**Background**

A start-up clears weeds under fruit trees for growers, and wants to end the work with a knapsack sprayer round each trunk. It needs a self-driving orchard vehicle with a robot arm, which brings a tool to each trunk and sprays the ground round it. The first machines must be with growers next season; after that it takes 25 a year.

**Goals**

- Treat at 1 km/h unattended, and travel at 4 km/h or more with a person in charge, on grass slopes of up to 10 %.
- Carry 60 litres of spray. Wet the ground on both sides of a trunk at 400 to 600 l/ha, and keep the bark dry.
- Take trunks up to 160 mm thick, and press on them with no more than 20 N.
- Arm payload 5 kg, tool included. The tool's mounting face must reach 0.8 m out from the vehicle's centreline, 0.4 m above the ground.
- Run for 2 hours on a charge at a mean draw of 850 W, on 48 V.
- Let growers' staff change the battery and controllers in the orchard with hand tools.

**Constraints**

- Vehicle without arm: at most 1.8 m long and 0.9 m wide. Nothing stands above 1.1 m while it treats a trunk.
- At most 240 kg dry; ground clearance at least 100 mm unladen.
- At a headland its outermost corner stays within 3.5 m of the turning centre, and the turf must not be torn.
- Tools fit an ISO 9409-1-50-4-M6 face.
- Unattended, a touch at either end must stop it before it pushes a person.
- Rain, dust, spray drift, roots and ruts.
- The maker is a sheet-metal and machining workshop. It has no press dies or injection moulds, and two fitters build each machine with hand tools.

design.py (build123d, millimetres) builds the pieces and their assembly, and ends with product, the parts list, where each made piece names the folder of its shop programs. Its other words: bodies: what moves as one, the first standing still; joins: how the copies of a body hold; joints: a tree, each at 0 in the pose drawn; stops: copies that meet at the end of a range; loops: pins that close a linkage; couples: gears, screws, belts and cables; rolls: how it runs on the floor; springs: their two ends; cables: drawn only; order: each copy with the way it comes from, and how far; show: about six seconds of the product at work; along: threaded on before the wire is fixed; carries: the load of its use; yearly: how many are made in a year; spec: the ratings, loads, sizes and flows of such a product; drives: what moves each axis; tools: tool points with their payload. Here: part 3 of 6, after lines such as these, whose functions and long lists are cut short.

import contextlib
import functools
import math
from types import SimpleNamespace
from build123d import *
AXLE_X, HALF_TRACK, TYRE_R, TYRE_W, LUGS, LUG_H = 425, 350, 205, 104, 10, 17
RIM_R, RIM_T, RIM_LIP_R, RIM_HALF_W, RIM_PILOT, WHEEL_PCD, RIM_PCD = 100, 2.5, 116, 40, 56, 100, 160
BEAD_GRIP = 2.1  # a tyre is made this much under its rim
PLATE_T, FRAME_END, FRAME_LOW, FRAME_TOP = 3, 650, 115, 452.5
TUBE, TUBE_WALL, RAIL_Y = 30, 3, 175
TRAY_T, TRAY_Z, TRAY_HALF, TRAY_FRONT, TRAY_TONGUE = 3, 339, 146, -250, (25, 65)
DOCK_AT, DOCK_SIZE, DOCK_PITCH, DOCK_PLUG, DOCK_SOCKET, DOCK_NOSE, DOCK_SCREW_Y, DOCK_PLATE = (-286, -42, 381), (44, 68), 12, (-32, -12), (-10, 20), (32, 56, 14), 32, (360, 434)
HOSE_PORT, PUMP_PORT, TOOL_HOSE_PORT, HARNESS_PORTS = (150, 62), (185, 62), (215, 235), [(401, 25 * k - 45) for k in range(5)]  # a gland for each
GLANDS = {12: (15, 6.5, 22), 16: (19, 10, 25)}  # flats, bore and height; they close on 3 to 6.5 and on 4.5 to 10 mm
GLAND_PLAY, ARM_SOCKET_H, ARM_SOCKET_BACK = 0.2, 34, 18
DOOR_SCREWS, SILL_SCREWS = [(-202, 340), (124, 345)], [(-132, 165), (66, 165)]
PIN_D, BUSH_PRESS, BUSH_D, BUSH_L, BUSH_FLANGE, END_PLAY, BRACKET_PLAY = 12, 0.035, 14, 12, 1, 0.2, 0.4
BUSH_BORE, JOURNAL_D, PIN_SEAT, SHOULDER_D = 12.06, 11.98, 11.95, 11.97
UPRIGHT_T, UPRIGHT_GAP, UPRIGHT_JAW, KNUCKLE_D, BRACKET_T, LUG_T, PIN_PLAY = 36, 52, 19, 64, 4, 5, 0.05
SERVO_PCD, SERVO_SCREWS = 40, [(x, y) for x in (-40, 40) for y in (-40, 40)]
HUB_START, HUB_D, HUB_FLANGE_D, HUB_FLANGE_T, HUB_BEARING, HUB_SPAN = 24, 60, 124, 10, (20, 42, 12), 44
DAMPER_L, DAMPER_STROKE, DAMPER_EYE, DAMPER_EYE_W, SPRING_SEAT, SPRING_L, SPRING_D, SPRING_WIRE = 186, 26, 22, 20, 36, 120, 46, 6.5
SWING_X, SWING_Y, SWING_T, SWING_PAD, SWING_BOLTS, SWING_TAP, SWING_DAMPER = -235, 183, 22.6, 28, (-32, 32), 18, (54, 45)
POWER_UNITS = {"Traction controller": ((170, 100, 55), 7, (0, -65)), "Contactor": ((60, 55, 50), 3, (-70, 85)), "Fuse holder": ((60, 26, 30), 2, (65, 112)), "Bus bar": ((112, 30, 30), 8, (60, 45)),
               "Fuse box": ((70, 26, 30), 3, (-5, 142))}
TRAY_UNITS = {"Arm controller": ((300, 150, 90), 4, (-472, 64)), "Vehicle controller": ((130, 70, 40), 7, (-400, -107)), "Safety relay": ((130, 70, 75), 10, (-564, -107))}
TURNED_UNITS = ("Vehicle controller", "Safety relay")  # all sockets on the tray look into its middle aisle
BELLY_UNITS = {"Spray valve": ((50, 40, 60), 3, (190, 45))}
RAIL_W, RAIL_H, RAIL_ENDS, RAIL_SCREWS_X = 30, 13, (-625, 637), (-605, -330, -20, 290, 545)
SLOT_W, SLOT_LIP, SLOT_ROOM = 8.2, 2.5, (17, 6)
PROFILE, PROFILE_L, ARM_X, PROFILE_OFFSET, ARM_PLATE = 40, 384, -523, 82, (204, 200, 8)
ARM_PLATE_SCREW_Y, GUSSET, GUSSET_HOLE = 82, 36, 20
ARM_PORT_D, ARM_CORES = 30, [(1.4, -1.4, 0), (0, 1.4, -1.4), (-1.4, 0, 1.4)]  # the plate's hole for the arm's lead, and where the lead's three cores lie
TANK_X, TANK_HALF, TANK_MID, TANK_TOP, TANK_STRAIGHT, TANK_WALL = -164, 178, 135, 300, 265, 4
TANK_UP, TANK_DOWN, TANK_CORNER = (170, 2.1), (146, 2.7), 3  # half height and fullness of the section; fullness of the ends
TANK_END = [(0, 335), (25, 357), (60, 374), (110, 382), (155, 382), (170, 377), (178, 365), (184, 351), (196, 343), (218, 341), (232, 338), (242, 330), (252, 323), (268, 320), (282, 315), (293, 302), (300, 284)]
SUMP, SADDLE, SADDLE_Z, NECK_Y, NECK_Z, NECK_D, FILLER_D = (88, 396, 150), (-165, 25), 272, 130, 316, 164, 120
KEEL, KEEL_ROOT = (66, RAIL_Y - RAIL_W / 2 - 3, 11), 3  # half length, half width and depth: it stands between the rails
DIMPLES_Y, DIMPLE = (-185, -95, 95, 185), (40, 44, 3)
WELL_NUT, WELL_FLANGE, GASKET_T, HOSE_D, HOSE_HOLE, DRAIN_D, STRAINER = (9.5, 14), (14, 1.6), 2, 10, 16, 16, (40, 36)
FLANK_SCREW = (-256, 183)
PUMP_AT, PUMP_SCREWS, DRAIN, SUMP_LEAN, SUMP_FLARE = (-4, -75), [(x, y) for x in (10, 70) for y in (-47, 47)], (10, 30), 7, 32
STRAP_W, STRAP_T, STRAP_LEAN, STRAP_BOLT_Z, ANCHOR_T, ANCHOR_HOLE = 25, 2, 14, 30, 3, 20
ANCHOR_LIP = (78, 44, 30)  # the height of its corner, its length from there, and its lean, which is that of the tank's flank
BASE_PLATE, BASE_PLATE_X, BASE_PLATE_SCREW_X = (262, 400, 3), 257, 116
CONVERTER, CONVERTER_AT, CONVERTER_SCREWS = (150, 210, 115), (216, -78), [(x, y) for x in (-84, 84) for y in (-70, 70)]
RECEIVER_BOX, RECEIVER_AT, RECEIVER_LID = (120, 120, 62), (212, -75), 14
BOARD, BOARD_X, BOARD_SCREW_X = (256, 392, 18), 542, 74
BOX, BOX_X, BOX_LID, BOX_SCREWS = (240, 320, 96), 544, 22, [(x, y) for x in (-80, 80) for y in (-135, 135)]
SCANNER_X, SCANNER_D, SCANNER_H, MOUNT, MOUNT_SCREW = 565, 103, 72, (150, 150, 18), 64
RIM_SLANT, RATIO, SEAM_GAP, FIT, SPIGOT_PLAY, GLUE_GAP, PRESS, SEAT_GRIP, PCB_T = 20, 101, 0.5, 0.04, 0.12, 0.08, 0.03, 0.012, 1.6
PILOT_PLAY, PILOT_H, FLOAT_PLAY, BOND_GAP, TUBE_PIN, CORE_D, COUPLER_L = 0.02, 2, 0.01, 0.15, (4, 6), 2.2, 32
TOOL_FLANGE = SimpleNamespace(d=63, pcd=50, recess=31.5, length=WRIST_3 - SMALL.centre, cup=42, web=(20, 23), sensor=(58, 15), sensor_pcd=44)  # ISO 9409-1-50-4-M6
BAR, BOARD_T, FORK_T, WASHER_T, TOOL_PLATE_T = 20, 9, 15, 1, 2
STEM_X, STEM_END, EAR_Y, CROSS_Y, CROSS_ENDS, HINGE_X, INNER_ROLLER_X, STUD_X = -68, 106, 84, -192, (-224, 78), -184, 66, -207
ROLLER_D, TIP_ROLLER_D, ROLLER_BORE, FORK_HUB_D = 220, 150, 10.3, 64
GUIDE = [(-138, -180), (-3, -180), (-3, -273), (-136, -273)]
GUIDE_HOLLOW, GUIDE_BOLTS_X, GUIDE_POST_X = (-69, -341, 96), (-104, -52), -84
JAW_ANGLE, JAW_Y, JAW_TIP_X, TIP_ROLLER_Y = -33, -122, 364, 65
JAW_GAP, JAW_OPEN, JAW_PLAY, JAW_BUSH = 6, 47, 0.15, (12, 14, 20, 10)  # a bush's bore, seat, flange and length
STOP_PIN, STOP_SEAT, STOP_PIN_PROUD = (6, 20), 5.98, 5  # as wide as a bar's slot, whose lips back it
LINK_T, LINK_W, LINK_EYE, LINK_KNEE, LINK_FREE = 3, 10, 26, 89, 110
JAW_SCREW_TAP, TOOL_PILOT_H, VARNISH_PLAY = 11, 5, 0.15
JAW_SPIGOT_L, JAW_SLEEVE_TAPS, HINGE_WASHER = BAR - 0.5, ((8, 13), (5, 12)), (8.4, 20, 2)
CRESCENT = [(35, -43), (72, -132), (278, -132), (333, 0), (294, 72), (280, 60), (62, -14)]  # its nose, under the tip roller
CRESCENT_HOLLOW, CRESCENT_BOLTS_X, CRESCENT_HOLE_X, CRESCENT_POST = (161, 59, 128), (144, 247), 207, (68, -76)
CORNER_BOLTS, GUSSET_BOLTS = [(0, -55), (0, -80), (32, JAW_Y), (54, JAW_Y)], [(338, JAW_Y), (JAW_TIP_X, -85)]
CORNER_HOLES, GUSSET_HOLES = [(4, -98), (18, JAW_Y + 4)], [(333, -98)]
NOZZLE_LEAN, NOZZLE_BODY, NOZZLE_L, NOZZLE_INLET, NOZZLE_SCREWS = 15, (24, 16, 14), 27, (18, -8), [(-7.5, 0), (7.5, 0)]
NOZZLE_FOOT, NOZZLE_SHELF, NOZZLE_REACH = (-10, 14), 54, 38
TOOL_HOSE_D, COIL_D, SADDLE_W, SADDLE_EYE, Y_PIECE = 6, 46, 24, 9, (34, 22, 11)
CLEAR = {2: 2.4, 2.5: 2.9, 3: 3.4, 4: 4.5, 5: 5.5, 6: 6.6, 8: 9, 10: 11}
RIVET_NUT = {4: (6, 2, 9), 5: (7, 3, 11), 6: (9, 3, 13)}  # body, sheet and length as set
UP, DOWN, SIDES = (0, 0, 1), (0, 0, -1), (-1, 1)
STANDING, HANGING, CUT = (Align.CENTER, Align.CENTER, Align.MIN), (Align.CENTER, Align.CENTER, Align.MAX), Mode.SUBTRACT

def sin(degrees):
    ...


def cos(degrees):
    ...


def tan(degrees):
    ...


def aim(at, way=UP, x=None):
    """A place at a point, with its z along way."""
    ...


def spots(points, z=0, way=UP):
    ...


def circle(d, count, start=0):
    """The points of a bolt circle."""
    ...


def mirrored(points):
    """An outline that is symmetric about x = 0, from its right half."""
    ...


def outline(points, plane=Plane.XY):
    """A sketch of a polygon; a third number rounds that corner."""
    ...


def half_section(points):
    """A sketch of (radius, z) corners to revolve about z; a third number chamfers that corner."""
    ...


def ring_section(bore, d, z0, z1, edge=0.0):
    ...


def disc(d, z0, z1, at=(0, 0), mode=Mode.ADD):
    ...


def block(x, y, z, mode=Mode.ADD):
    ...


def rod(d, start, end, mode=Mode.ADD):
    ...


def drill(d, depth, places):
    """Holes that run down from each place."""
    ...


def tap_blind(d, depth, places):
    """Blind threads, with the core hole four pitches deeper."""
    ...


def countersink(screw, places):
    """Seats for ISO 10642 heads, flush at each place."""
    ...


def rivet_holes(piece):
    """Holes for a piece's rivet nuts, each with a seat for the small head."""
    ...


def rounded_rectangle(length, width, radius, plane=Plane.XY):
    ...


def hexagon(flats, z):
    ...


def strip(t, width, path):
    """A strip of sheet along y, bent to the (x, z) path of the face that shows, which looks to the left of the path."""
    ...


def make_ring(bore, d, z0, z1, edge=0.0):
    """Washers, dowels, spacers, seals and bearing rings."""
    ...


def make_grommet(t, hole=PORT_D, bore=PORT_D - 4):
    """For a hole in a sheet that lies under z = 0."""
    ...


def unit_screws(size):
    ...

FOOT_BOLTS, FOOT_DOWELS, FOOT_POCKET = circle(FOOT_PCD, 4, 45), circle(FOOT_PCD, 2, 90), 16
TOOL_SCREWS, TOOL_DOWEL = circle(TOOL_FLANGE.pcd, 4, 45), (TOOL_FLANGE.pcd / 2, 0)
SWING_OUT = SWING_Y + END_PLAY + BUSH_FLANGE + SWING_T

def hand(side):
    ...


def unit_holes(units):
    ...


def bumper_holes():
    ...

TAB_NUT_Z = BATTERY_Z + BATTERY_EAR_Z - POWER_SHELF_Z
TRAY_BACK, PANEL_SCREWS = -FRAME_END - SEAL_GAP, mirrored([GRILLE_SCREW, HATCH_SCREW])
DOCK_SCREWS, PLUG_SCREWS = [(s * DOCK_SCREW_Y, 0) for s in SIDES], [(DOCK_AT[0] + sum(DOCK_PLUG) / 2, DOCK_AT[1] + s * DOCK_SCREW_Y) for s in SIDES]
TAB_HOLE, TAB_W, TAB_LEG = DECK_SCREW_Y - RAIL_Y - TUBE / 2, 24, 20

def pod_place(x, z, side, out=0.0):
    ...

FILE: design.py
def make_rim_half():
    """The two halves meet on z = 0."""
    well, t = RIM_R - 5, RIM_T
    with BuildPart() as rim:
        revolve(outline([(RIM_PILOT / 2, 0), (well, 0, 6), (well, 14), (RIM_R, 20), (RIM_R, RIM_HALF_W - 4), (RIM_LIP_R - 4, RIM_HALF_W - 4, 4), (RIM_LIP_R, RIM_HALF_W + 4), (RIM_LIP_R - t, RIM_HALF_W + 5),
                         (RIM_LIP_R - 6, RIM_HALF_W - 4 + t, 2), (RIM_R - t, RIM_HALF_W - 4 + t, 4), (RIM_R - t, 21), (well - t, 15), (well - t, t, 3.5), (RIM_PILOT / 2, t)], Plane.XZ), Axis.Z)
        drill(CLEAR[10], t, spots(circle(WHEEL_PCD, 4), t))
        drill(CLEAR[8], t, spots(circle(RIM_PCD, 4, 45), t))
    return rim.part


def make_tyre():
    """4.00-8 with chevron lugs."""
    # Casing, tube and air are one solid
    w, casing, bead = TYRE_W / 2, TYRE_R - LUG_H, RIM_HALF_W - 4
    both_sides = lambda half: [*half, *((r, -z, *c) for r, z, *c in reversed(half))]
    with BuildPart() as lugs:
        with BuildSketch(Plane.YZ.offset(casing - 40)):
            with BuildLine():
                ThreePointArc((-28, -7), (6, 17), (26, w + 2))
                Line((26, w + 2), (2, w + 2))
                ThreePointArc((2, w + 2), (-12, 28), (-39, 11))
                ThreePointArc((-39, 11), (-43, -3), (-28, -7))
            make_face()
        extrude(amount=70)
        revolve(outline(both_sides([(casing - 8, 30), (casing - 30, w - 5), (casing - 20, w), (TYRE_R - 7, w, 5), (TYRE_R, 20)]), Plane.XZ), Axis.Z, mode=Mode.INTERSECT)
    with BuildPart() as tyre:
        revolve(outline(both_sides([(RIM_R - BEAD_GRIP, bead), (RIM_LIP_R, bead), (RIM_LIP_R + 6, w - 6, 10), (casing - 42, w - 1), (casing - 40, w + 0.5), (casing - 37, w - 1), (casing, w - 3, 20)]), Plane.XZ), Axis.Z)
        add([Rot(0, 0, 180 * k / LUGS) * (mirror(lugs.part, Plane.XY, mode=Mode.PRIVATE) if k % 2 else lugs.part) for k in range(2 * LUGS)])
    return tyre.part


AXLE_TUBE_END = HALF_TRACK - RIM_T - 14


def make_transaxle():
    """The axle runs along y; the motor with its brake and encoder lies beside the gear case, and the differential lock's solenoid on the other side."""
    with BuildPart() as case:
        rod(44, (0, -AXLE_TUBE_END, 0), (0, AXLE_TUBE_END, 0))
        extrude(outline([(-72, -72, 70), (72, -72, 60), (165, -10, 30), (165, 70, 45), (-72, 72, 70)], Plane.XZ), 40, both=True)
        rod(108, (108, 40, 16), (108, 140, 16))
        rod(84, (108, 140, 16), (108, 168, 16))
        block((124, 166), (60, 110), (50, 74))
        rod(36, (52, -40, 22), (52, -78, 22))
        for s in SIDES:
            rod(58, (0, s * (AXLE_TUBE_END - 36), 0), (0, s * AXLE_TUBE_END, 0))
            block((-45, 45), (s * (SWING_Y + 1), s * (SWING_OUT + 1)), (SWING_PAD - 10, SWING_PAD))
            rod(30.1, (0, s * 200, 0), (0, s * AXLE_TUBE_END, 0), mode=CUT)
            rod(40.2, (0, s * (AXLE_TUBE_END - 26.1), 0), (0, s * (AXLE_TUBE_END - 15.9), 0), mode=CUT)
            drill(CLEAR[8], 10, spots([(x, s * (SWING_OUT - SWING_T / 2)) for x in SWING_BOLTS], SWING_PAD))
    return case.part


def make_half_shaft():
    """Its wheel face is z = 0."""
    end, pilot = AXLE_TUBE_END - HALF_TRACK + RIM_T, RIM_PILOT / 2 - 0.1
    with BuildPart() as shaft:
        revolve(half_section([(0, -130), (15, -130), (15, end - 26), (20, end - 26), (20, end - 16), (15, end - 16), (15, -HUB_FLANGE_T), (HUB_FLANGE_D / 2, -HUB_FLANGE_T), (HUB_FLANGE_D / 2, 0),
                              (pilot, 0), (pilot, 7, 1), (0, 7)]), Axis.Z)
        drill(10, HUB_FLANGE_T, spots(circle(WHEEL_PCD, 4)))
    return shaft.part


SWING_L = SWING_X + AXLE_X


def make_trailing_arm():
    """Seen from the side, about the axle's centre."""
    x, z = SWING_DAMPER
    with BuildPart() as arm:
        extrude(outline([(-45, SWING_PAD, 2), (x + 4, SWING_PAD, 20), (SWING_L - 14, -16, 20), (SWING_L + 16, -16, 14), (SWING_L + 16, 12, 12), (x + 10, z + 16, 30), (-45, z + 12, 8)]), SWING_T / 2, both=True)
        drill(BUSH_D, SWING_T, [Pos(SWING_L, 0, SWING_T / 2)])
        drill(PIN_D + PIN_PLAY, SWING_T, [Pos(x, z, SWING_T / 2)])
        tap_blind(8, SWING_TAP, [aim((at, SWING_PAD, 0), (0, -1, 0)) for at in SWING_BOLTS])
    return arm.part


def damper_eye(z):
    half = DAMPER_EYE_W / 2 - END_PLAY
    rod(DAMPER_EYE, (-half, 0, z), (half, 0, z))
    rod(BUSH_BORE, (-half, 0, z), (half, 0, z), mode=CUT)


SPRING_TOP, SEAT_T, PISTON_TOP, DAMPER_THREAD = SPRING_SEAT + SPRING_L, 9, 108, (32, 22, 52)
SPANNER_HOLES = [aim((x, y, -SEAT_T / 2), (x, y, 0)) for x, y in circle(SPRING_D + 2, 4)]


def make_damper_body():
    floor, (d, start, end) = PISTON_TOP - 10 - DAMPER_STROKE, DAMPER_THREAD
    with BuildPart() as body:
        revolve(half_section([(0, 8), (8, 8), (8, start - 4), (d / 2, start), (d / 2, end), (13, end + 3), (13, PISTON_TOP + 14), (5.03, PISTON_TOP + 14),
                              (5.03, PISTON_TOP), (10, PISTON_TOP), (10, floor), (0, floor)]), Axis.Z)
        damper_eye(0)
    return body.part


def make_damper_rod():
    r = SPRING_D / 2
    with BuildPart() as piston:
        revolve(half_section([(0, PISTON_TOP - 10), (9.97, PISTON_TOP - 10), (9.97, PISTON_TOP), (5, PISTON_TOP), (5, SPRING_TOP - 4), (16, SPRING_TOP - 4), (16, SPRING_TOP), (r, SPRING_TOP), (r, SPRING_TOP + 3),
                              (7, SPRING_TOP + 11), (7, DAMPER_L - 8), (0, DAMPER_L - 8)]), Axis.Z)
        damper_eye(DAMPER_L)
    return piston.part


def make_spring(spring):
    # The coils are drawn as a tube of the fitted length
    return make_ring(SPRING_D - 2 * SPRING_WIRE, SPRING_D, 0, SPRING_L - spring.sag)


def make_spring_seat():
    """Sets the preload: threaded M32 x 1.5, with holes for a pin spanner."""
    with BuildPart() as seat:
        revolve(half_section([(DAMPER_THREAD[0] / 2, -SEAT_T), (SPRING_D / 2 + 1, -SEAT_T, 0.5), (SPRING_D / 2 + 1, 0, 0.5), (DAMPER_THREAD[0] / 2, 0)]), Axis.Z)
        drill(4, 4, SPANNER_HOLES)
    return seat.part

# ---------------------------------------------------------------- on the deck
def slot_room(top):
    """The outline of a slot 8 for M6 nuts, from the face at top inward."""
    return mirrored([(SLOT_W / 2, top + 1), (SLOT_W / 2, top - SLOT_LIP), (SLOT_ROOM[0] / 2, top - SLOT_LIP), (SLOT_ROOM[0] / 2, top - SLOT_LIP - SLOT_ROOM[1])])


RAIL_FLOOR = RAIL_H - SLOT_LIP - SLOT_ROOM[1]
RAIL_SECTION = mirrored([(RAIL_W / 2, 0), (RAIL_W / 2, RAIL_H - 1), (RAIL_W / 2 - 1, RAIL_H), (SLOT_W / 2, RAIL_H), *slot_room(RAIL_H)[1:4]])


def make_rail():
    with BuildPart() as rail:
        extrude(outline(RAIL_SECTION, Plane.YZ.offset(RAIL_ENDS[0])), RAIL_ENDS[1] - RAIL_ENDS[0])
        drill(CLEAR[5], RAIL_FLOOR, spots([(x, 0) for x in RAIL_SCREWS_X], RAIL_FLOOR))
        countersink(5, spots([(x, 0) for x in RAIL_SCREWS_X], RAIL_FLOOR))
        drill(12, SLOT_LIP + 1, spots([(x, 0) for x in RAIL_SCREWS_X], RAIL_H))
    return rail.part


def make_rail_cap():
    with BuildPart() as cap:
        extrude(outline([(0, 0), (0, 19, 3), (-15, 19, 5), (-41, 1.5), (-41, 0)], Plane.XZ), RAIL_W / 2, both=True)
        block((0, 8), (0.1 - SLOT_ROOM[0] / 2, SLOT_ROOM[0] / 2 - 0.1), (RAIL_FLOOR + 0.1, RAIL_H - SLOT_LIP - 0.1))
    return cap.part


def turned_about_centre(points, quarters):
    return [(x * cos(90 * k) - y * sin(90 * k), x * sin(90 * k) + y * cos(90 * k)) for k in quarters for x, y in points]

def make_cross_profile():
    """40 x 40 with three open slots, along z; its closed side is -x."""
    h = PROFILE / 2
    slot = mirrored([*slot_room(h)[:4], (5, 7.5)])
    with BuildPart() as profile:
        extrude(rounded_rectangle(PROFILE, PROFILE, 2), PROFILE_L / 2, both=True)
        for k in range(4):
            room = slot[2:-2] if k == 1 else slot
            extrude(outline(turned_about_centre(room, [k])), PROFILE_L / 2, both=True, mode=CUT)
            extrude(outline(turned_about_centre([(12, 12), (17.5, 12), (17.5, 17.5), (12, 17.5)], [k])), PROFILE_L / 2, both=True, mode=CUT)
        disc(6.8, -PROFILE_L / 2, PROFILE_L / 2, mode=CUT)
    return profile.part


def make_corner_bracket():
    """One leg lies on z = 0, the other against x = 0."""
    with BuildPart() as bracket:
        extrude(outline([(0, 0), (GUSSET, 0), (GUSSET, 5), (5, GUSSET), (0, GUSSET)], Plane.XZ), 14, both=True)
        block((5, GUSSET), (-11, 11), (5, GUSSET), mode=CUT)
        drill(CLEAR[6], 5, [Pos(GUSSET_HOLE, 0, 5), aim((5, 0, GUSSET_HOLE), (1, 0, 0))])
    return bracket.part


ARM_PLATE_SCREWS = [(s * PROFILE_OFFSET, t * ARM_PLATE_SCREW_Y) for s in SIDES for t in SIDES]


def make_arm_plate():
    length, width, t = ARM_PLATE
    with BuildPart() as plate:
        extrude(rounded_rectangle(length, width, 3), t)
        drill(CLEAR[6], t, spots(ARM_PLATE_SCREWS, t))
        drill(CLEAR[8], t, spots(FOOT_BOLTS, t))
        drill(8, t, spots(FOOT_DOWELS, t))
        drill(ARM_PORT_D, t, [Pos(0, 0, t)])
    return plate.part


def make_arm_grommet():
    """It closes round the cores of the arm's lead, and keeps spray and dust out of the foot and the hollow joints"""
    t = ARM_PLATE[2]
    with BuildPart() as grommet:
        add(make_grommet(t, ARM_PORT_D, 0))
        drill(CORE_D, 3 * t, spots([core[:2] for core in ARM_CORES], t))
    return grommet.part


def tank_half_width(z):
    high, fullness = TANK_UP if z > TANK_MID else TANK_DOWN
    return TANK_HALF * (1 - (abs(z - TANK_MID) / high) ** fullness) ** (1 / fullness)


TANK_PROFILE = Edge.make_spline([Vector(y, z, 0) for z, y in TANK_END])


def tank_point(share, angle, wall=0.0):
    """A point of the tank's end, so far up its profile and so far round, and wall inside the skin."""
    y, z, _ = TANK_PROFILE @ min(max(share, 0), 1)
    r = (abs(cos(angle)) ** TANK_CORNER + abs(sin(angle)) ** TANK_CORNER) ** (-1 / TANK_CORNER)
    skin = Vector(tank_half_width(z) * r * cos(angle), TANK_STRAIGHT + (y - TANK_STRAIGHT) * r * sin(angle), z)
    if not wall:
        return skin
    up, around = tank_point(share + 0.002, angle) - tank_point(share - 0.002, angle), tank_point(share, angle + 1) - tank_point(share, angle - 1)
    return skin + up.cross(around).normalized() * wall


@functools.cache
def tank_body(wall=0.0):
    """A barrel with stepped ends, a sump at each end, a keel, a saddle for the pump and a filler neck; with wall, the room in it."""
    rings, count = [], 48
    for k in range(count + 1):
        arc = [tank_point(k / count, angle, wall) for angle in range(0, 181, 15)]
        if k in (0, count):
            arc = [Vector(p.X, p.Y, TANK_TOP - wall if k else wall) for p in arc]
        step = arc[1].Y - arc[0].Y
        ends = [Edge.make_spline([Vector(s * p.X, s * p.Y, p.Z) for p in arc], [Vector(0, s * step, 0), Vector(0, -s * step, 0)], parameters=list(range(len(arc))), scale=False) for s in SIDES]
        rings.append(Wire([ends[0], Edge.make_line(ends[0] @ 1, ends[1] @ 0), ends[1], Edge.make_line(ends[1] @ 1, ends[0] @ 0)]))
    y0, y1 = SADDLE
    with BuildPart() as tank:
        add(Solid.make_loft(rings))
        with BuildPart(mode=Mode.PRIVATE) as sump:
            flank = lambda back: SUMP[0] / 2 - wall / cos(SUMP_FLARE) + back * tan(SUMP_FLARE)
            plan = lambda end: mirrored([(flank(wall), end - wall, 24 - wall), (flank(70), end - 70, 30), (flank(70), 70 - end, 30), (flank(wall), wall - end, 24 - wall)])
            loft([outline(plan(SUMP[1] - z * tan(SUMP_LEAN)), Plane.XY.offset(z)) for z in (wall, SUMP[2])], ruled=True)
            fillet(sump.edges().group_by(Axis.Z)[0], 12 - wall)
        add(sump.part)
        with BuildPart(mode=Mode.PRIVATE) as keel:
            length, width, depth = KEEL
            extrude(rounded_rectangle(2 * (length - wall), 2 * (width - wall), 14 - wall, Plane.XY.offset(wall - depth)), depth + 10)
            fillet(keel.edges().group_by(Axis.Z)[0], 7 - wall)
        add(keel.part)
        fillet([e for e in tank.edges() if abs(e.center().Z - wall) < 0.01 and abs(e.center().X) < length + 1 and abs(e.center().Y) < width + 1], KEEL_ROOT + wall)
        extrude(outline([(y0 - 60 - wall / 4, SADDLE_Z + 40 - wall), (y0 - wall / 4, SADDLE_Z - wall, 30 + wall), (y1 + wall / 4, SADDLE_Z - wall, 30 + wall), (y1 + 60 + wall / 4, SADDLE_Z + 40 - wall)], Plane.YZ),
                TANK_HALF + 10, both=True, mode=CUT)
        with Locations((0, NECK_Y, NECK_Z - wall)):
            Cone(NECK_D / 2 + 30 - 0.6 * wall, NECK_D / 2 - 0.6 * wall, 55, align=HANGING)
        for s in SIDES:
            for y in DIMPLES_Y:
                floor = Plane(origin=(s * (TANK_HALF - DIMPLE[2] - wall), y, TANK_MID - 5), x_dir=(0, 1, 0), z_dir=(s, 0, 0))
                extrude(rounded_rectangle(DIMPLE[0] + wall / 2, DIMPLE[1] + wall / 2, 4 + wall / 4, floor), 12, taper=-62, mode=CUT)
    return tank.part


DRAIN_PLACE = aim((DRAIN[0], DRAIN[1] * tan(SUMP_LEAN) - SUMP[1], DRAIN[1]), (0, -cos(SUMP_LEAN), sin(SUMP_LEAN)))
LID_SCREWS, SUCTION_AT = circle(144, 4, 45), (-34, PUMP_AT[1] + 81)
FLANK_PLACE = aim((-tank_half_width(FLANK_SCREW[1]), *FLANK_SCREW), (-2, 0, tank_half_width(FLANK_SCREW[1] - 1) - tank_half_width(FLANK_SCREW[1] + 1)))  # a spare fixing point
WELL_NUTS = spots([(x, NECK_Y + y) for x, y in LID_SCREWS], NECK_Z) + spots([(PUMP_AT[0] + x, PUMP_AT[1] + y) for x, y in PUMP_SCREWS], SADDLE_Z) + [FLANK_PLACE]
TANK_HOLES = [(WELL_NUT[0], WELL_NUTS), (HOSE_HOLE, spots([SUCTION_AT], SADDLE_Z))]


def make_tank():
    with BuildPart() as tank:
        add(tank_body())
        add(tank_body(TANK_WALL), mode=CUT)
        drill(FILLER_D, 12, [Pos(0, NECK_Y, NECK_Z + 1)])
        for d, places in TANK_HOLES:
            drill(d, 2 * TANK_WALL, places)
        drill(DRAIN_D, 8, [DRAIN_PLACE * Pos(0, 0, 1)])
    return tank.part


def make_drain_plug():
    """Its knob draws a rubber sleeve up, which swells in the hole."""
    r = DRAIN_D / 2 + 0.4
    with BuildPart() as plug:
        revolve(half_section([(0, -9), (r, -9, 1), (r, 0), (16, 0), (16, 3), (13, 3), (13, 14, 2), (0, 14)]), Axis.Z)
    return plug.part


def make_well_nut():
    """A rubber sleeve with a brass nut in its end: the screw draws it up, and it seals its hole."""
    (hole, length), (flange, t) = WELL_NUT, WELL_FLANGE
    with BuildPart() as nut:
        revolve(half_section([(2.5, -length), (hole / 2 + 0.3, -length, 0.8), (hole / 2 + 0.3, 0), (flange / 2, 0), (flange / 2, t), (2.5, t)]), Axis.Z)
    return nut.part


def make_lid_gasket():
    """The ring squeezes it by a fifth, down to the well nuts' flanges."""
    with BuildPart() as gasket:
        revolve(ring_section(FILLER_D, NECK_D - 2, 0, GASKET_T), Axis.Z)
        drill(WELL_FLANGE[0] + 0.5, GASKET_T, spots(LID_SCREWS, GASKET_T))
    return gasket.part


def make_strainer():
    d, high = STRAINER
    with BuildPart() as strainer:
        revolve(half_section([(0, 0), (d / 2, 0, 1), (d / 2, high - 16), (4, high - 10), (4, high), (0, high)]), Axis.Z)
    return strainer.part


def make_lid_ring():
    with BuildPart() as ring:
        revolve(half_section([(55, -10), (FILLER_D / 2 - 0.5, -10), (FILLER_D / 2 - 0.5, 0), (NECK_D / 2 - 2, 0), (NECK_D / 2 - 2, 3), (62, 3), (62, 10), (55, 10)]), Axis.Z)
        drill(CLEAR[5], 3, spots(LID_SCREWS, 3))
    return ring.part


def make_tank_lid():
    with BuildPart() as lid:
        with BuildSketch(Plane.XZ):
            with BuildLine():
                Polyline((0, 50), (44, 38), (44, -4), (55, -4), (55, 10), (82, 10), (82, 4), (86, 4), (86, 34), (76, 38))
                RadiusArc((76, 38), (0, 58), -155)
                Line((0, 58), (0, 50))
            make_face()
        revolve(axis=Axis.Z)
        with PolarLocations(0, 10):
            block((84, 91), (-9, 9), (4, 33))
    return lid.part


PUMP_AXIS = 45


def along_x(points):
    return outline([(x, PUMP_AXIS + r, *c) for x, r, *c in points], Plane.XZ)


def make_pump_motor():
    """A can with a collar at the pump, a seam at its end bell, and a stake in each side for the magnets."""
    with BuildPart() as motor:
        revolve(along_x([(32, 0), (32, 39), (35, 39), (35, 38), (127, 38), (128, 37), (129, 38), (140, 38, 6), (140, 0)]), Axis((0, 0, PUMP_AXIS), (1, 0, 0)))
        drill(4, 1.5, [aim((100, s * 38, PUMP_AXIS), (0, s, 0)) for s in SIDES])
        block((0, 80), (-56, 56), (0, 4))
        block((36, 80), (-20, 20), (4, 14))
        drill(CLEAR[5], 4, spots(PUMP_SCREWS, 4))
    return motor.part


def make_pump_head():
    with BuildPart() as head:
        revolve(along_x([(-50, 0), (-50, 27, 6), (-28, 38, 6), (8, 38), (8, 40), (22, 40), (23, 39), (24, 40), (32, 40), (32, 0)]), Axis((0, 0, PUMP_AXIS), (1, 0, 0)))
        rod(22, (-30, -52, PUMP_AXIS), (-30, 52, PUMP_AXIS))
        for s in SIDES:
            block((-45, -15), (s * 40, s * 46), (PUMP_AXIS - 14, PUMP_AXIS + 14))
        for y, z in circle(68, 6, 90):
            rod(11, (-18, y, PUMP_AXIS + z), (20, y, PUMP_AXIS + z))
            rod(8, (-21, y, PUMP_AXIS + z), (-18, y, PUMP_AXIS + z))
    return head.part


def make_pump_switch():
    with BuildPart() as switch:
        revolve(along_x([(-78, 0), (-78, 22, 8), (-50, 25), (-50, 0)]), Axis((0, 0, PUMP_AXIS), (1, 0, 0)))
        block((-88, -72), (-12, 12), (PUMP_AXIS - 14, PUMP_AXIS + 6))
        for y, z in circle(40, 2, 140):
            rod(8, (-80, y, PUMP_AXIS + z), (-62, y, PUMP_AXIS + z), mode=CUT)
            rod(6, (-64, y, PUMP_AXIS + z), (-62, y, PUMP_AXIS + z))
    return switch.part


STRAP_BOLTS = [aim((s * (TANK_HALF + STRAP_T), 0, STRAP_BOLT_Z), (s, 0, 0)) for s in SIDES]


def make_strap(side):
    """Webbing with a cam buckle; it leans outward from its anchors."""
    low, heights = STRAP_BOLT_Z - 14, [TANK_MID + (TANK_TOP - TANK_MID) * sin(6 * k) for k in range(16)]
    curve = [(tank_half_width(z), z) for z in heights]
    with BuildPart() as strap:
        with BuildSketch(Plane.XZ):
            for out, mode in ((STRAP_T, Mode.ADD), (0, CUT)):
                with BuildLine(mode=Mode.PRIVATE) as edge:
                    half = [(x + out * cos(6 * k), z + out * sin(6 * k)) for k, (x, z) in enumerate(curve)]
                    for s in SIDES:
                        Spline([(s * x, z) for x, z in half])
                    Line(half[-1], (-half[-1][0], half[-1][1]))
                    Polyline(half[0], (half[0][0], low), (-half[0][0], low), (-half[0][0], half[0][1]))
                make_face(edge.edges(), mode=mode)
        extrude(amount=120, both=True)
        block((-TANK_HALF - 12, -TANK_HALF - STRAP_T), (-60, 60), (STRAP_BOLT_Z + 22, STRAP_BOLT_Z + 70))
        with Locations(Pos(0, 0, STRAP_BOLT_Z) * Rot(-side * STRAP_LEAN, 0, 0)):
            Box(3 * TANK_HALF, STRAP_W, 3 * TANK_TOP, mode=Mode.INTERSECT)
        drill(CLEAR[5], STRAP_T, STRAP_BOLTS)
    return strap.part


def make_strap_anchor():
    """Its lip is folded down over the strap's screw and lies flat on the tank's flank: the four lips hold the tank fore and aft."""
    top, lip, lean = ANCHOR_LIP
    with BuildPart() as anchor:
        add(strip(ANCHOR_T, RAIL_W, [(-lip * sin(lean), top - lip * cos(lean)), (0, top), (0, ANCHOR_T), (ANCHOR_HOLE + 12, ANCHOR_T)]))
        drill(CLEAR[6], ANCHOR_T, [Pos(ANCHOR_HOLE, 0, ANCHOR_T)])
        rivet_holes("Strap anchor")
    return anchor.part


BASE_PLATE_SCREWS = [(s * BASE_PLATE_SCREW_X, t * RAIL_Y) for s in SIDES for t in SIDES]
CONVERTER_HOLES = [(CONVERTER_AT[0] - BASE_PLATE_X + x, CONVERTER_AT[1] + y) for x, y in CONVERTER_SCREWS]
BOARD_SCREWS = [(s * BOARD_SCREW_X, t * RAIL_Y) for s in SIDES for t in SIDES]


def make_base_plate():
    length, width, t = BASE_PLATE
    with BuildPart() as plate:
        extrude(rounded_rectangle(length, width, 8), t)
        drill(CLEAR[6], t, spots(BASE_PLATE_SCREWS, t))
        drill(26, t, spots([(x - BASE_PLATE_X, y) for x, y in (HOSE_PORT, PUMP_PORT)], t))
        rivet_holes("Base plate")
    return plate.part


def make_converter():
    width, length, height = CONVERTER
    with BuildPart() as converter:
        block((-width / 2, width / 2), (18 - length / 2, length / 2 - 18), (0, height - 20))
        extrude(rounded_rectangle(width + 34, length - 30, 6), 8)
        extrude(rounded_rectangle(width - 20, length + 8, 4), 20)
        for k in range(12):
            extrude(outline(mirrored([(length / 2, 20), (length / 2, height - 22), (length / 2 - 34, height)]), Plane.YZ.offset((width - 4) * k / 11 - width / 2)), 4)
        block((width / 2, width / 2 + 8), (-40, 50), (40, 60))
        drill(CLEAR[5], 8, spots(CONVERTER_SCREWS, 8))
    return converter.part


def make_case(length, width, height, lid=False):
    """A junction box that is open at the top, or its lid, which is open below."""
    with BuildPart() as case:
        extrude(rounded_rectangle(length, width, 9), height)
        if lid:
            fillet(case.edges().group_by(Axis.Z)[-1], 4)
        extrude(rounded_rectangle(length - 6, width - 6, 6, Plane.XY.offset(-3 if lid else 3)), height, mode=CUT)
    return case.part


RECEIVER_GLAND, ANTENNA_AT = aim((8, -RECEIVER_BOX[1] / 2, 36), (0, -1, 0)), (-22, 10)
RECEIVER_PORT, ANTENNA_PORT = (aim((RECEIVER_BOX[0] / 2, y, 40), (1, 0, 0)) for y in (0, 30))


def make_receiver_box():
    with BuildPart() as box:
        add(make_case(*RECEIVER_BOX))
        drill(16 + GLAND_PLAY, 3, [RECEIVER_GLAND, RECEIVER_PORT])
        drill(12 + GLAND_PLAY, 3, [ANTENNA_PORT])
    return box.part


def make_receiver_lid():
    """A screw is sunk in each corner."""
    length, width, _ = RECEIVER_BOX
    corners = [(s * (length / 2 - 8), t * (width / 2 - 8)) for s in SIDES for t in SIDES]
    with BuildPart() as lid:
        add(make_case(length, width, RECEIVER_LID, True))
        for corner in corners:
            disc(12, 0, RECEIVER_LID - 2, corner)
        drill(8, 8, spots(corners, RECEIVER_LID))
        for corner in corners:
            disc(7, RECEIVER_LID - 8, RECEIVER_LID - 5, corner)
    return lid.part


def make_gland(d):
    """As sold; its nut closes the seal on the one cable that it takes."""
    flats, bore, high = GLANDS[d]
    neck, dome = flats / 2 * 0.8, flats / 2 * 1.115
    with BuildPart() as gland:
        revolve(half_section([(0, -8), (d / 2, -8), (d / 2, 0), (neck, 0), (neck, 5.5), (dome, 5.5), (dome, high - 6), (neck, high), (0, high)]), Axis.Z)
        extrude(hexagon(flats, 0), 3.5)
        disc(bore, -8, high, mode=CUT)
    return gland.part


def make_gland_nut(d):
    with BuildPart() as nut:
        extrude(hexagon(d + 5, 0), 5)
        disc(d, 0, 5, mode=CUT)
    return nut.part


def make_puck(length, width, height, edge):
    with BuildPart() as puck:
        extrude(rounded_rectangle(length, width, 2 * edge), height)
        fillet(puck.edges().group_by(Axis.Z)[-1], edge)
    return puck.part


def make_deck_board():
    length, width, t = BOARD
    with BuildPart() as board:
        extrude(rounded_rectangle(length, width, 5), t)
        drill(CLEAR[6], t, spots(BOARD_SCREWS, t))
        drill(2.8, t, spots([(x + BOX_X - BOARD_X, y) for x, y in BOX_SCREWS], t))
    return board.part


COMPUTER, BOX_PORTS = (110, 130, 55), [(32 * k - 76, 60) for k in range(5)]
BOX_GLANDS = [aim((-BOX[0] / 2, y, z), (-1, 0, 0)) for y, z in BOX_PORTS]


def make_computer_box():
    """With a bead under the lid, and three stepped grommets in each side."""
    length, width, height = BOX
    with BuildPart() as box:
        extrude(rounded_rectangle(length + 5, width + 5, 11, Plane.XY.offset(height - 1)), -5)
        extrude(rounded_rectangle(length - 2, width - 2, 8), height, mode=CUT)
        add(make_case(*BOX))
        for x in (-56, 0, 56):
            for s in SIDES:
                for d, proud in ((38, 2), (26, 4.5), (14, 7)):
                    rod(d, (x, s * width / 2, 44), (x, s * (width / 2 + proud), 44))
        for point in unit_screws(COMPUTER):
            disc(14, 3, 12, point)
        drill(5, 10, spots(unit_screws(COMPUTER), 12))
        drill(CLEAR[4], 3, spots(BOX_SCREWS, 3))
        drill(16 + GLAND_PLAY, 3, BOX_GLANDS)
    return box.part


MOUNT_SCREWS = [(s * MOUNT_SCREW, t * MOUNT_SCREW) for s in SIDES for t in SIDES]


def make_computer_lid():
    length, width, _ = BOX
    with BuildPart() as lid:
        add(make_case(length, width, BOX_LID, True))
        extrude(rounded_rectangle(length + 5, width + 5, 11), 8)
        extrude(rounded_rectangle(length - 6, width - 6, 6), 8, mode=CUT)
        drill(CLEAR[4], 3, spots([(x + SCANNER_X - BOX_X, y) for x, y in MOUNT_SCREWS], BOX_LID))
    return lid.part


def make_scanner_mount():
    length, width, height = MOUNT
    with BuildPart() as mount:
        extrude(rounded_rectangle(length, width, 4), 4)
        revolve(half_section([(0, 4), (SCANNER_D / 2 + 14, 4), (SCANNER_D / 2 + 2, height), (0, height)]), Axis.Z)
        revolve(half_section([(0, 0), (SCANNER_D / 2 + 10, 0), (SCANNER_D / 2 - 2, height - 5), (0, height - 5)]), Axis.Z, mode=CUT)
        drill(CLEAR[6], height, [Pos(0, 0, height)])
        drill(CLEAR[4], 4, spots(MOUNT_SCREWS, 4))
    return mount.part


WINDOW_Z = (22, SCANNER_H - 6)


def make_scanner():
    r, (low, high) = SCANNER_D / 2, WINDOW_Z
    with BuildPart() as scanner:
        revolve(half_section([(0, 0), (r, 0, 1), (r, low), (r - 4, low), (r - 4, high), (r - 1, high), (r - 1, SCANNER_H, 2), (0, SCANNER_H)]), Axis.Z)
        rod(12, (-r + 2, 0, 11), (-r - 10, 0, 11))
        drill(6, 11, [aim((0, 0, 0), DOWN)])
    return scanner.part


# Screws into sheet and tube go into rivet nuts: for each piece, the sizes and their seats
RIVET_NUTS = {
    "Battery tab": {6: spots([(0, TAB_NUT_Z)], PLATE_T)}, "Servo shelf": {6: spots(SERVO_SCREWS, PLATE_T)}, "Front end": {6: spots(bumper_holes(), PLATE_T)},
    "Rear end": {6: spots(bumper_holes(), 0, DOWN), 5: spots(PANEL_SCREWS, 0, DOWN)},
    "Dock plate": {5: spots([(DOCK_AT[1] + y, DOCK_AT[2]) for y, _ in DOCK_SCREWS], 0, DOWN)},
    **{piece: {5: spots(unit_holes(units), PLATE_T)} for piece, units in (("Power shelf", POWER_UNITS), ("Belly plate", BELLY_UNITS))},
    "Controller tray": {5: spots(unit_holes(TRAY_UNITS) + PLUG_SCREWS, TRAY_Z)},
    "Frame tube": {5: spots([(x, 0) for x in RAIL_SCREWS_X], TUBE / 2)}, "Cover tab": {5: spots([(TAB_HOLE, 0)])},
    **{f"{hand(s).title()} pod wall": {4: [pod_place(x, z, s) for x, z in DOOR_SCREWS + SILL_SCREWS]} for s in SIDES},
    "Strap anchor": {5: [aim((0, 0, STRAP_BOLT_Z), (1, 0, 0))]}, "Base plate": {5: spots(CONVERTER_HOLES, BASE_PLATE[2])}}

# ---------------------------------------------------------------- tool
BAR_SLOT = mirrored([(3, 11), (3, 8.2), (5.5, 8.2), (5.5, 6.6), (2.8, 3.9)])
JAW = Pos(HINGE_X, CROSS_Y, 0) * Rot(0, 0, JAW_ANGLE)
BAR_Z, JAW_Z = -FORK_T - BAR / 2, -FORK_T - BAR - JAW_GAP - BAR / 2
EARS = [(STEM_X, s * EAR_Y) for s in SIDES]
# Fully open, a dowel on the hinge bar meets one under the cross bar square on: both stand this far from the hinge
STOP_R = round(STOP_PIN[0] / 2 / sin((90 + JAW_ANGLE - JAW_OPEN) / 2), 1)
# Each bar: from and to along its x, and its upright bolt holes.
STEM = (CROSS_Y + BAR / 2, STEM_END, [-EAR_Y, EAR_Y])
CROSS_BAR = (*CROSS_ENDS, [STUD_X, *GUIDE_BOLTS_X, GUIDE_POST_X, INNER_ROLLER_X])
HINGE_BAR = (JAW_Y - BAR / 2, 18, [y for x, y in CORNER_BOLTS[:2]])
JAW_BAR = (BAR / 2, JAW_TIP_X + 18, [*(x for x, y in CORNER_BOLTS[2:]), *CRESCENT_BOLTS_X, GUSSET_BOLTS[0][0]])
TIP_BAR = (JAW_Y + BAR / 2, TIP_ROLLER_Y + 12, [GUSSET_BOLTS[1][1], TIP_ROLLER_Y])


def make_bar(start, end, holes):
    """20 x 20 profile, slot 6."""
    with BuildPart() as bar:
        extrude(rounded_rectangle(BAR, BAR, 1.5, Plane.YZ.offset(start)), end - start)
        for k in range(4):
            extrude(outline(turned_about_centre(BAR_SLOT, [k]), Plane.YZ.offset(start)), end - start, mode=CUT)
        rod(4.2, (start, 0, 0), (end, 0, 0), mode=CUT)
        drill(CLEAR[5], BAR, spots([(x, 0) for x in holes], BAR / 2))
    return bar.part


def make_stem():
    with BuildPart() as stem:
        add(make_bar(*STEM))
        drill(5, 18, [aim((STEM[0], 0, 0), (-1, 0, 0))])
    return stem.part


def make_cross_bar():
    with BuildPart() as bar:
        add(make_bar(*CROSS_BAR))
        drill(JAW_BUSH[0], BAR, [Pos(HINGE_X, 0, BAR / 2)])
        drill(STOP_SEAT, BAR, [Pos(HINGE_X - STOP_R, 0, BAR / 2)])
        drill(CLEAR[5], BAR, [aim((STEM_X, BAR / 2, 0), (0, 1, 0))])
    return bar.part


def make_hinge_bar():
    with BuildPart() as bar:
        add(make_bar(*HINGE_BAR))
        drill(JAW_BUSH[1], BAR, [Pos(0, 0, BAR / 2)])
        drill(STOP_SEAT, BAR, [Pos(-STOP_R, 0, BAR / 2)])
        drill(CLEAR[5], BAR, [aim((JAW_Y, BAR / 2, 0), (0, 1, 0))])
    return bar.part


def make_jaw_bar():
    with BuildPart() as bar:
        add(make_bar(*JAW_BAR))
        drill(5, JAW_SCREW_TAP, [aim((JAW_BAR[0], 0, 0), (-1, 0, 0))])
    return bar.part


def make_jaw_bush():
    """Its flange stands on z = 0."""
    bore, seat, flange, length = JAW_BUSH
    with BuildPart() as bush:
        revolve(half_section([(bore / 2 + 0.02, BUSH_FLANGE), (flange / 2, BUSH_FLANGE), (flange / 2, 0), ((seat + 2 * PRESS) / 2, 0), ((seat + 2 * PRESS) / 2, BUSH_FLANGE - length, 0.3),
                              (bore / 2 + 0.02, BUSH_FLANGE - length)]), Axis.Z)
    return bush.part


JAW_SLEEVE_L = JAW_GAP + BAR + BUSH_FLANGE + JAW_PLAY
JAW_SLEEVE_ENDS = [aim((0, 0, -JAW_SPIGOT_L), DOWN), Pos(0, 0, JAW_SLEEVE_L)]


def make_jaw_sleeve():
    """The jaw turns on it. Its spigot stands in the cross bar's reamed hole, where an M8 screw draws the collar home; the outer roller's screw goes into its other end.
    It is solid at the collar, 169 mm3: the 75 N at the tip roller that stall the wrist make 175 MPa with the jaw's weight, half of what the steel bears."""
    r, collar, rim = (JAW_BUSH[0] - FIT / 2) / 2, JAW_GAP - BUSH_FLANGE - JAW_PLAY, JAW_BUSH[2] / 2
    with BuildPart() as sleeve:
        revolve(half_section([(0, -JAW_SPIGOT_L), (r, -JAW_SPIGOT_L, 0.5), (r, 0), (rim, 0, 0.3), (rim, collar, 0.3), (r, collar), (r, JAW_SLEEVE_L, 0.5), (0, JAW_SLEEVE_L)]), Axis.Z)
        for (d, depth), end in zip(JAW_SLEEVE_TAPS, JAW_SLEEVE_ENDS):
            tap_blind(d, depth, [end])
    return sleeve.part


def make_t_bolt():
    """Its head bears on the slot's lips at z = 0."""
    with BuildPart() as screw:
        block((-2.9, 2.9), (-5, 5), (-1.5, 0))
        disc(5, 0, 16)
    return screw.part


def make_tip_bar():
    return make_bar(*TIP_BAR)


def make_fork():
    with BuildPart() as fork:
        with BuildSketch():
            Circle(FORK_HUB_D / 2)
            for x, y in EARS:
                SlotCenterPoint((x / 2, y / 2), (x, y), 24)
            fillet(vertices().filter_by(lambda v: math.hypot(v.X, v.Y) < FORK_HUB_D), 6)
        extrude(amount=FORK_T)
        drill(CLEAR[6], FORK_T, spots(TOOL_SCREWS, FORK_T))
        drill(CLEAR[5], FORK_T, spots(EARS, FORK_T))
        drill(6.1, FORK_T, spots([TOOL_DOWEL], FORK_T))
        disc(TOOL_FLANGE.recess, 0, FORK_T, mode=CUT)
    return fork.part


def make_tool_pilot():
    """Centres the fork in the flange's recess"""
    return make_ring(TOOL_FLANGE.recess - 6, TOOL_FLANGE.recess - FIT, -FORK_T, TOOL_PILOT_H, 0.5)


def make_fork_spacer():
    with BuildPart() as spacer:
        disc(FORK_HUB_D, 0, BAR)
        drill(CLEAR[6], BAR, spots(TOOL_SCREWS, BAR))
    return spacer.part


def hollowed_plate(corners, hollow, holes):
    with BuildPart() as plate:
        extrude(outline(corners), BOARD_T)
        disc(2 * hollow[2], 0, BOARD_T, hollow[:2], mode=CUT)
        drill(CLEAR[5], BOARD_T, spots(holes, BOARD_T))
    return plate.part


def make_guide_plate():
    return hollowed_plate(GUIDE, GUIDE_HOLLOW, [(x, CROSS_Y) for x in (*GUIDE_BOLTS_X, GUIDE_POST_X)])


def make_crescent():
    """Shut, the jaw rests with this plate's nose on the inner roller."""
    roller = (JAW.inverse() * Pos(INNER_ROLLER_X, CROSS_Y, 0)).position
    with BuildPart() as crescent:
        add(hollowed_plate(CRESCENT, CRESCENT_HOLLOW, [CRESCENT_POST, *((x, JAW_Y) for x in (*CRESCENT_BOLTS_X, CRESCENT_HOLE_X))]))
        disc(ROLLER_D + VARNISH_PLAY, 0, BOARD_T, (roller.X, roller.Y), mode=CUT)
    return crescent.part


def make_roller():
    return make_ring(ROLLER_BORE, ROLLER_D, 0, BOARD_T)


def make_tip_roller():
    return make_ring(ROLLER_BORE, TIP_ROLLER_D, 0, BOARD_T)


SHORT_COLLAR, LONG_COLLAR, SLEEVE_L, BIG_WASHER = 2, 11, BOARD_T + 0.4, (5.3, 20, 1.2)


def make_roller_bush(collar):
    with BuildPart() as bush:
        revolve(half_section([(CLEAR[5] / 2, 0), (9, 0, 0.3), (9, collar, 0.3), (5, collar), (5, collar + SLEEVE_L, 0.3), (CLEAR[5] / 2, collar + SLEEVE_L)]), Axis.Z)
    return bush.part


def make_corner_plate():
    with BuildPart() as plate:
        extrude(outline([(-10, -44, 3), (-10, -92), (20, JAW_Y - 10, 10), (64, JAW_Y - 10, 3), (64, JAW_Y + 10, 3), (10, JAW_Y + 12, 34), (10, -44, 3)]), TOOL_PLATE_T)
        drill(CLEAR[5], TOOL_PLATE_T, spots(CORNER_BOLTS, TOOL_PLATE_T))
        drill(4, TOOL_PLATE_T, spots(CORNER_HOLES, TOOL_PLATE_T))
    return plate.part


def make_gusset_plate():
    with BuildPart() as plate:
        extrude(outline([(JAW_TIP_X - 52, JAW_Y + 28, 2), (JAW_TIP_X - 36, JAW_Y - 12, 2), (JAW_TIP_X + 14, JAW_Y + 4, 2), (JAW_TIP_X + 8, JAW_Y + 48, 2)]), TOOL_PLATE_T)
        drill(CLEAR[5], TOOL_PLATE_T, spots(GUSSET_BOLTS + GUSSET_HOLES, TOOL_PLATE_T))
    return plate.part


NOZZLE_SEAT = Pos(NOZZLE_FOOT[1], 0, 0) * Rot(0, NOZZLE_LEAN, 0) * Pos(NOZZLE_REACH, 0, 0)


def make_nozzle_bracket():
    """Its foot hangs on one of the tool's bolts, at the origin; x points toward the trunk."""
    heel, bend = NOZZLE_FOOT
    with BuildPart() as bracket:
        add(strip(TOOL_PLATE_T, BAR, [(heel, 0), (bend, 0), (bend + NOZZLE_SHELF * cos(NOZZLE_LEAN), -NOZZLE_SHELF * sin(NOZZLE_LEAN))]))
        drill(CLEAR[5], TOOL_PLATE_T, spots([(0, 0)]))
        drill(CLEAR[4], TOOL_PLATE_T, [NOZZLE_SEAT * place for place in spots(NOZZLE_SCREWS)])
    return bracket.part


def make_nozzle():
    """It hangs under z = 0, with a push-in port at its side; the slit of its tip lies along x."""
    (length, width, height), (port, level) = NOZZLE_BODY, NOZZLE_INLET
    with BuildPart() as nozzle:
        extrude(rounded_rectangle(length, width, 3), -height)
        revolve(half_section([(0, -NOZZLE_L), (4, -NOZZLE_L, 1), (4, 3 - NOZZLE_L), (7.5, 3 - NOZZLE_L, 1), (7.5, -height), (0, -height)]), Axis.Z)
        rod(11, (0, 0, level), (0, port, level))
        rod(4, (0, -2, level), (0, port, level), mode=CUT)
        disc(1, -NOZZLE_L, level, mode=CUT)
        block((-4, 4), (-0.6, 0.6), (-NOZZLE_L, 1 - NOZZLE_L), mode=CUT)
        drill(4, 10, spots(NOZZLE_SCREWS))
    return nozzle.part


def make_y_piece():
    """The hose comes in at -x, and two leave at +x."""
    length, width, d = Y_PIECE
    with BuildPart() as fitting:
        block((-4, 4), (-width / 2 - 1, width / 2 + 1), (-d / 2 - 0.5, d / 2 + 0.5))
        rod(d, (-length / 2, 0, 0), (0, 0, 0))
        for s in SIDES:
            rod(d - 0.5, (0, s * width / 4, 0), (length / 2, s * width / 4, 0))
    return fitting.part


def make_hose_saddle(seat, length, eye):
    """It stands on z = 0, and the hose runs along x."""
    wall = 2.5
    with BuildPart() as saddle:
        with BuildSketch(Plane.YZ):
            if seat:
                with Locations((0, -seat / 2)):
                    Circle(seat / 2 + wall)
                Rectangle(SADDLE_W, SADDLE_W, mode=Mode.INTERSECT)
            else:
                Rectangle(SADDLE_W, wall, align=(Align.CENTER, Align.MIN))
            Rectangle(eye + 2 * wall, SADDLE_EYE, align=(Align.CENTER, Align.MIN))
            with Locations((0, SADDLE_EYE)):
                Circle(eye / 2 + wall)
                Circle(eye / 2, mode=CUT)
            if seat:
                with Locations((0, -seat / 2)):
                    Circle(seat / 2, mode=CUT)
        extrude(amount=length / 2, both=True)
        chamfer([edge for edge in saddle.edges().filter_by(GeomType.CIRCLE) if abs(edge.radius - eye / 2) < 0.01], 0.8)
    return saddle.part


NUT_H = 6.2
LINK_START = Vector(GUIDE_POST_X, CROSS_Y, BOARD_T - FORK_T + NUT_H)
LINK_END = (JAW * Pos(*CRESCENT_POST, JAW_Z + BAR / 2 + BOARD_T + NUT_H)).position
LINK_L, LINK_DROP = math.hypot((LINK_END - LINK_START).X, (LINK_END - LINK_START).Y), LINK_START.Z - LINK_END.Z


def make_link():
    """The jaw's spring: a rubber strap with two eyes, drawn as it is stretched over the guide plate's edge.
    It pulls with 14 N shut and 38 N open, 1.0 to 1.7 N m on the jaw: a trunk of up to 180 mm parts the rollers with about 10 N."""
    t, low, neck = LINK_T, LINK_T - LINK_DROP, LINK_EYE / 2 + 2
    with BuildPart() as link:
        add(strip(t, LINK_W, [(0, t), (neck, t), (LINK_KNEE, t - NUT_H + 0.3), (LINK_L - neck, low), (LINK_L, low)]))
        for x, top in ((0, t), (LINK_L, low)):
            disc(LINK_EYE, top - t, top, (x, 0))
            drill(CLEAR[5], t, [Pos(x, 0, top)])
    return link.part


# ---------------------------------------------------------------- putting it together
PLACES, BODIES, JOINS, STEPS = {}, {"frame": []}, [], [[]]
JOINTS, LOOPS, COUPLES, STOPS, SPRINGS, DRIVES, HOUSINGS = [], [], [], [], [], [], {}
X, Y, Z = Vector(1, 0, 0), Vector(0, 1, 0), Vector(0, 0, 1)


def point(place, at=(0, 0, 0)):
    return [round(v, 4) for v in (place * Pos(*at)).position]


def pointing(place, way=UP):
    return [round(v, 6) for v in (place * Pos(*way)).position - place.position]


def copy_of(piece, body, place):
    PLACES.setdefault(piece, []).append(place)
    BODIES.setdefault(body, []).append(name := f"{piece}-{len(PLACES[piece])}")
    return name

def put(piece, body, *places, way=UP, side=None, travel=60, on=None, by="weld", **how):
    """Fits copies of a piece. Each comes from way (its own axes) or side (the product's), and is joined to the copies in on."""
    names = []
    for place in places:
        step = {"from": list(side) if side is not None else pointing(place, way), "travel": travel, **how} if "in_place" not in how and "path" not in how else how
        names.append(copy_of(piece, body, place))
        if len(names) > 1 and all(STEPS[-1][-1][key] == value for key, value in step.items()):
            STEPS[-1][-1]["put"].append(names[-1])
        else:
            STEPS[-1].append({"put": [names[-1]], **step})
        JOINS.extend([names[-1], other, by] for other in ([on] if isinstance(on, str) else on or []))
    return names[0] if len(names) == 1 else names


def put_unit(parts, side, travel=60):
    """Fits the parts of one bought unit, each (piece, body, place), in one move."""
    names = [copy_of(*part) for part in parts]
    STEPS[-1].append({"put": names, "from": list(side), "travel": travel})
    return names


@contextlib.contextmanager
def aside(name, side, travel):
    """What is fitted within is built on the bench, and then goes in as one."""
    STEPS.append([])
    yield
    steps = STEPS.pop()
    STEPS[-1].extend([{"group": name, "steps": steps}, {"put": [f"@{name}"], "from": list(side), "travel": travel}])


def fasten(kind, d, length, body, places):
    return put(f"{kind} M{d}x{length}", body, *places, travel=length + 2)


def within(frame, places):
    return [frame * place for place in places]


def hinge(name, on, moves, place, way=UP, **more):
    JOINTS.append({"name": name, "type": "hinge", "on": on, "moves": moves, "at": point(place), "axis": pointing(place, way), **more})


def side_view(y):
    """For a plate drawn in (x, z), whose thickness ends at y."""
    return Plane.XZ.offset(-y).location


def end_view(x):
    """For a plate drawn in (y, z), whose thickness starts at x."""
    return Plane.YZ.offset(x).location


def mount_units(units, frame):
    for name, (size, _, (x, y)) in units.items():
        put(name, "frame", frame * Pos(x, y, 0) * Rot(0, 0, 180 * (name in TURNED_UNITS)), travel=size[2] + 5)
    fasten("Cap screw", 5, 16, "frame", within(frame, spots(unit_holes(units), 3)))


def set_rivet_nuts(*pieces):
    for piece in pieces:
        for k, frame in enumerate(PLACES[piece], 1):
            for d, places in RIVET_NUTS[piece].items():
                put(f"Rivet nut M{d}", "frame", *within(frame, places), travel=RIVET_NUT[d][2] + 2, on=f"{piece}-{k}", by="stake")


def fit_glands(d, places, wall=3):
    put(f"Cable gland M{d}", "frame", *places, travel=12)
    put(f"Gland nut M{d}", "frame", *(place * aim((0, 0, -wall), DOWN) for place in places), travel=8)


def through_pin(length, body, head):
    """A shoulder screw whose whole shoulder lies in its holes, with a washer and a lock nut on the shoulder's end."""
    put(f"Shoulder screw 12x{length}", body, head, travel=length + 20)
    end = head * aim((0, 0, -length), DOWN)
    put("Washer M10", body, end, travel=17)
    put("Lock nut M10", body, end * Pos(0, 0, 2), travel=15)


def panel_part(piece, place, t):
    put(piece, "frame", place, travel=50)
    put("Panel nut", "frame", place * aim((0, 0, -t), DOWN), travel=45)
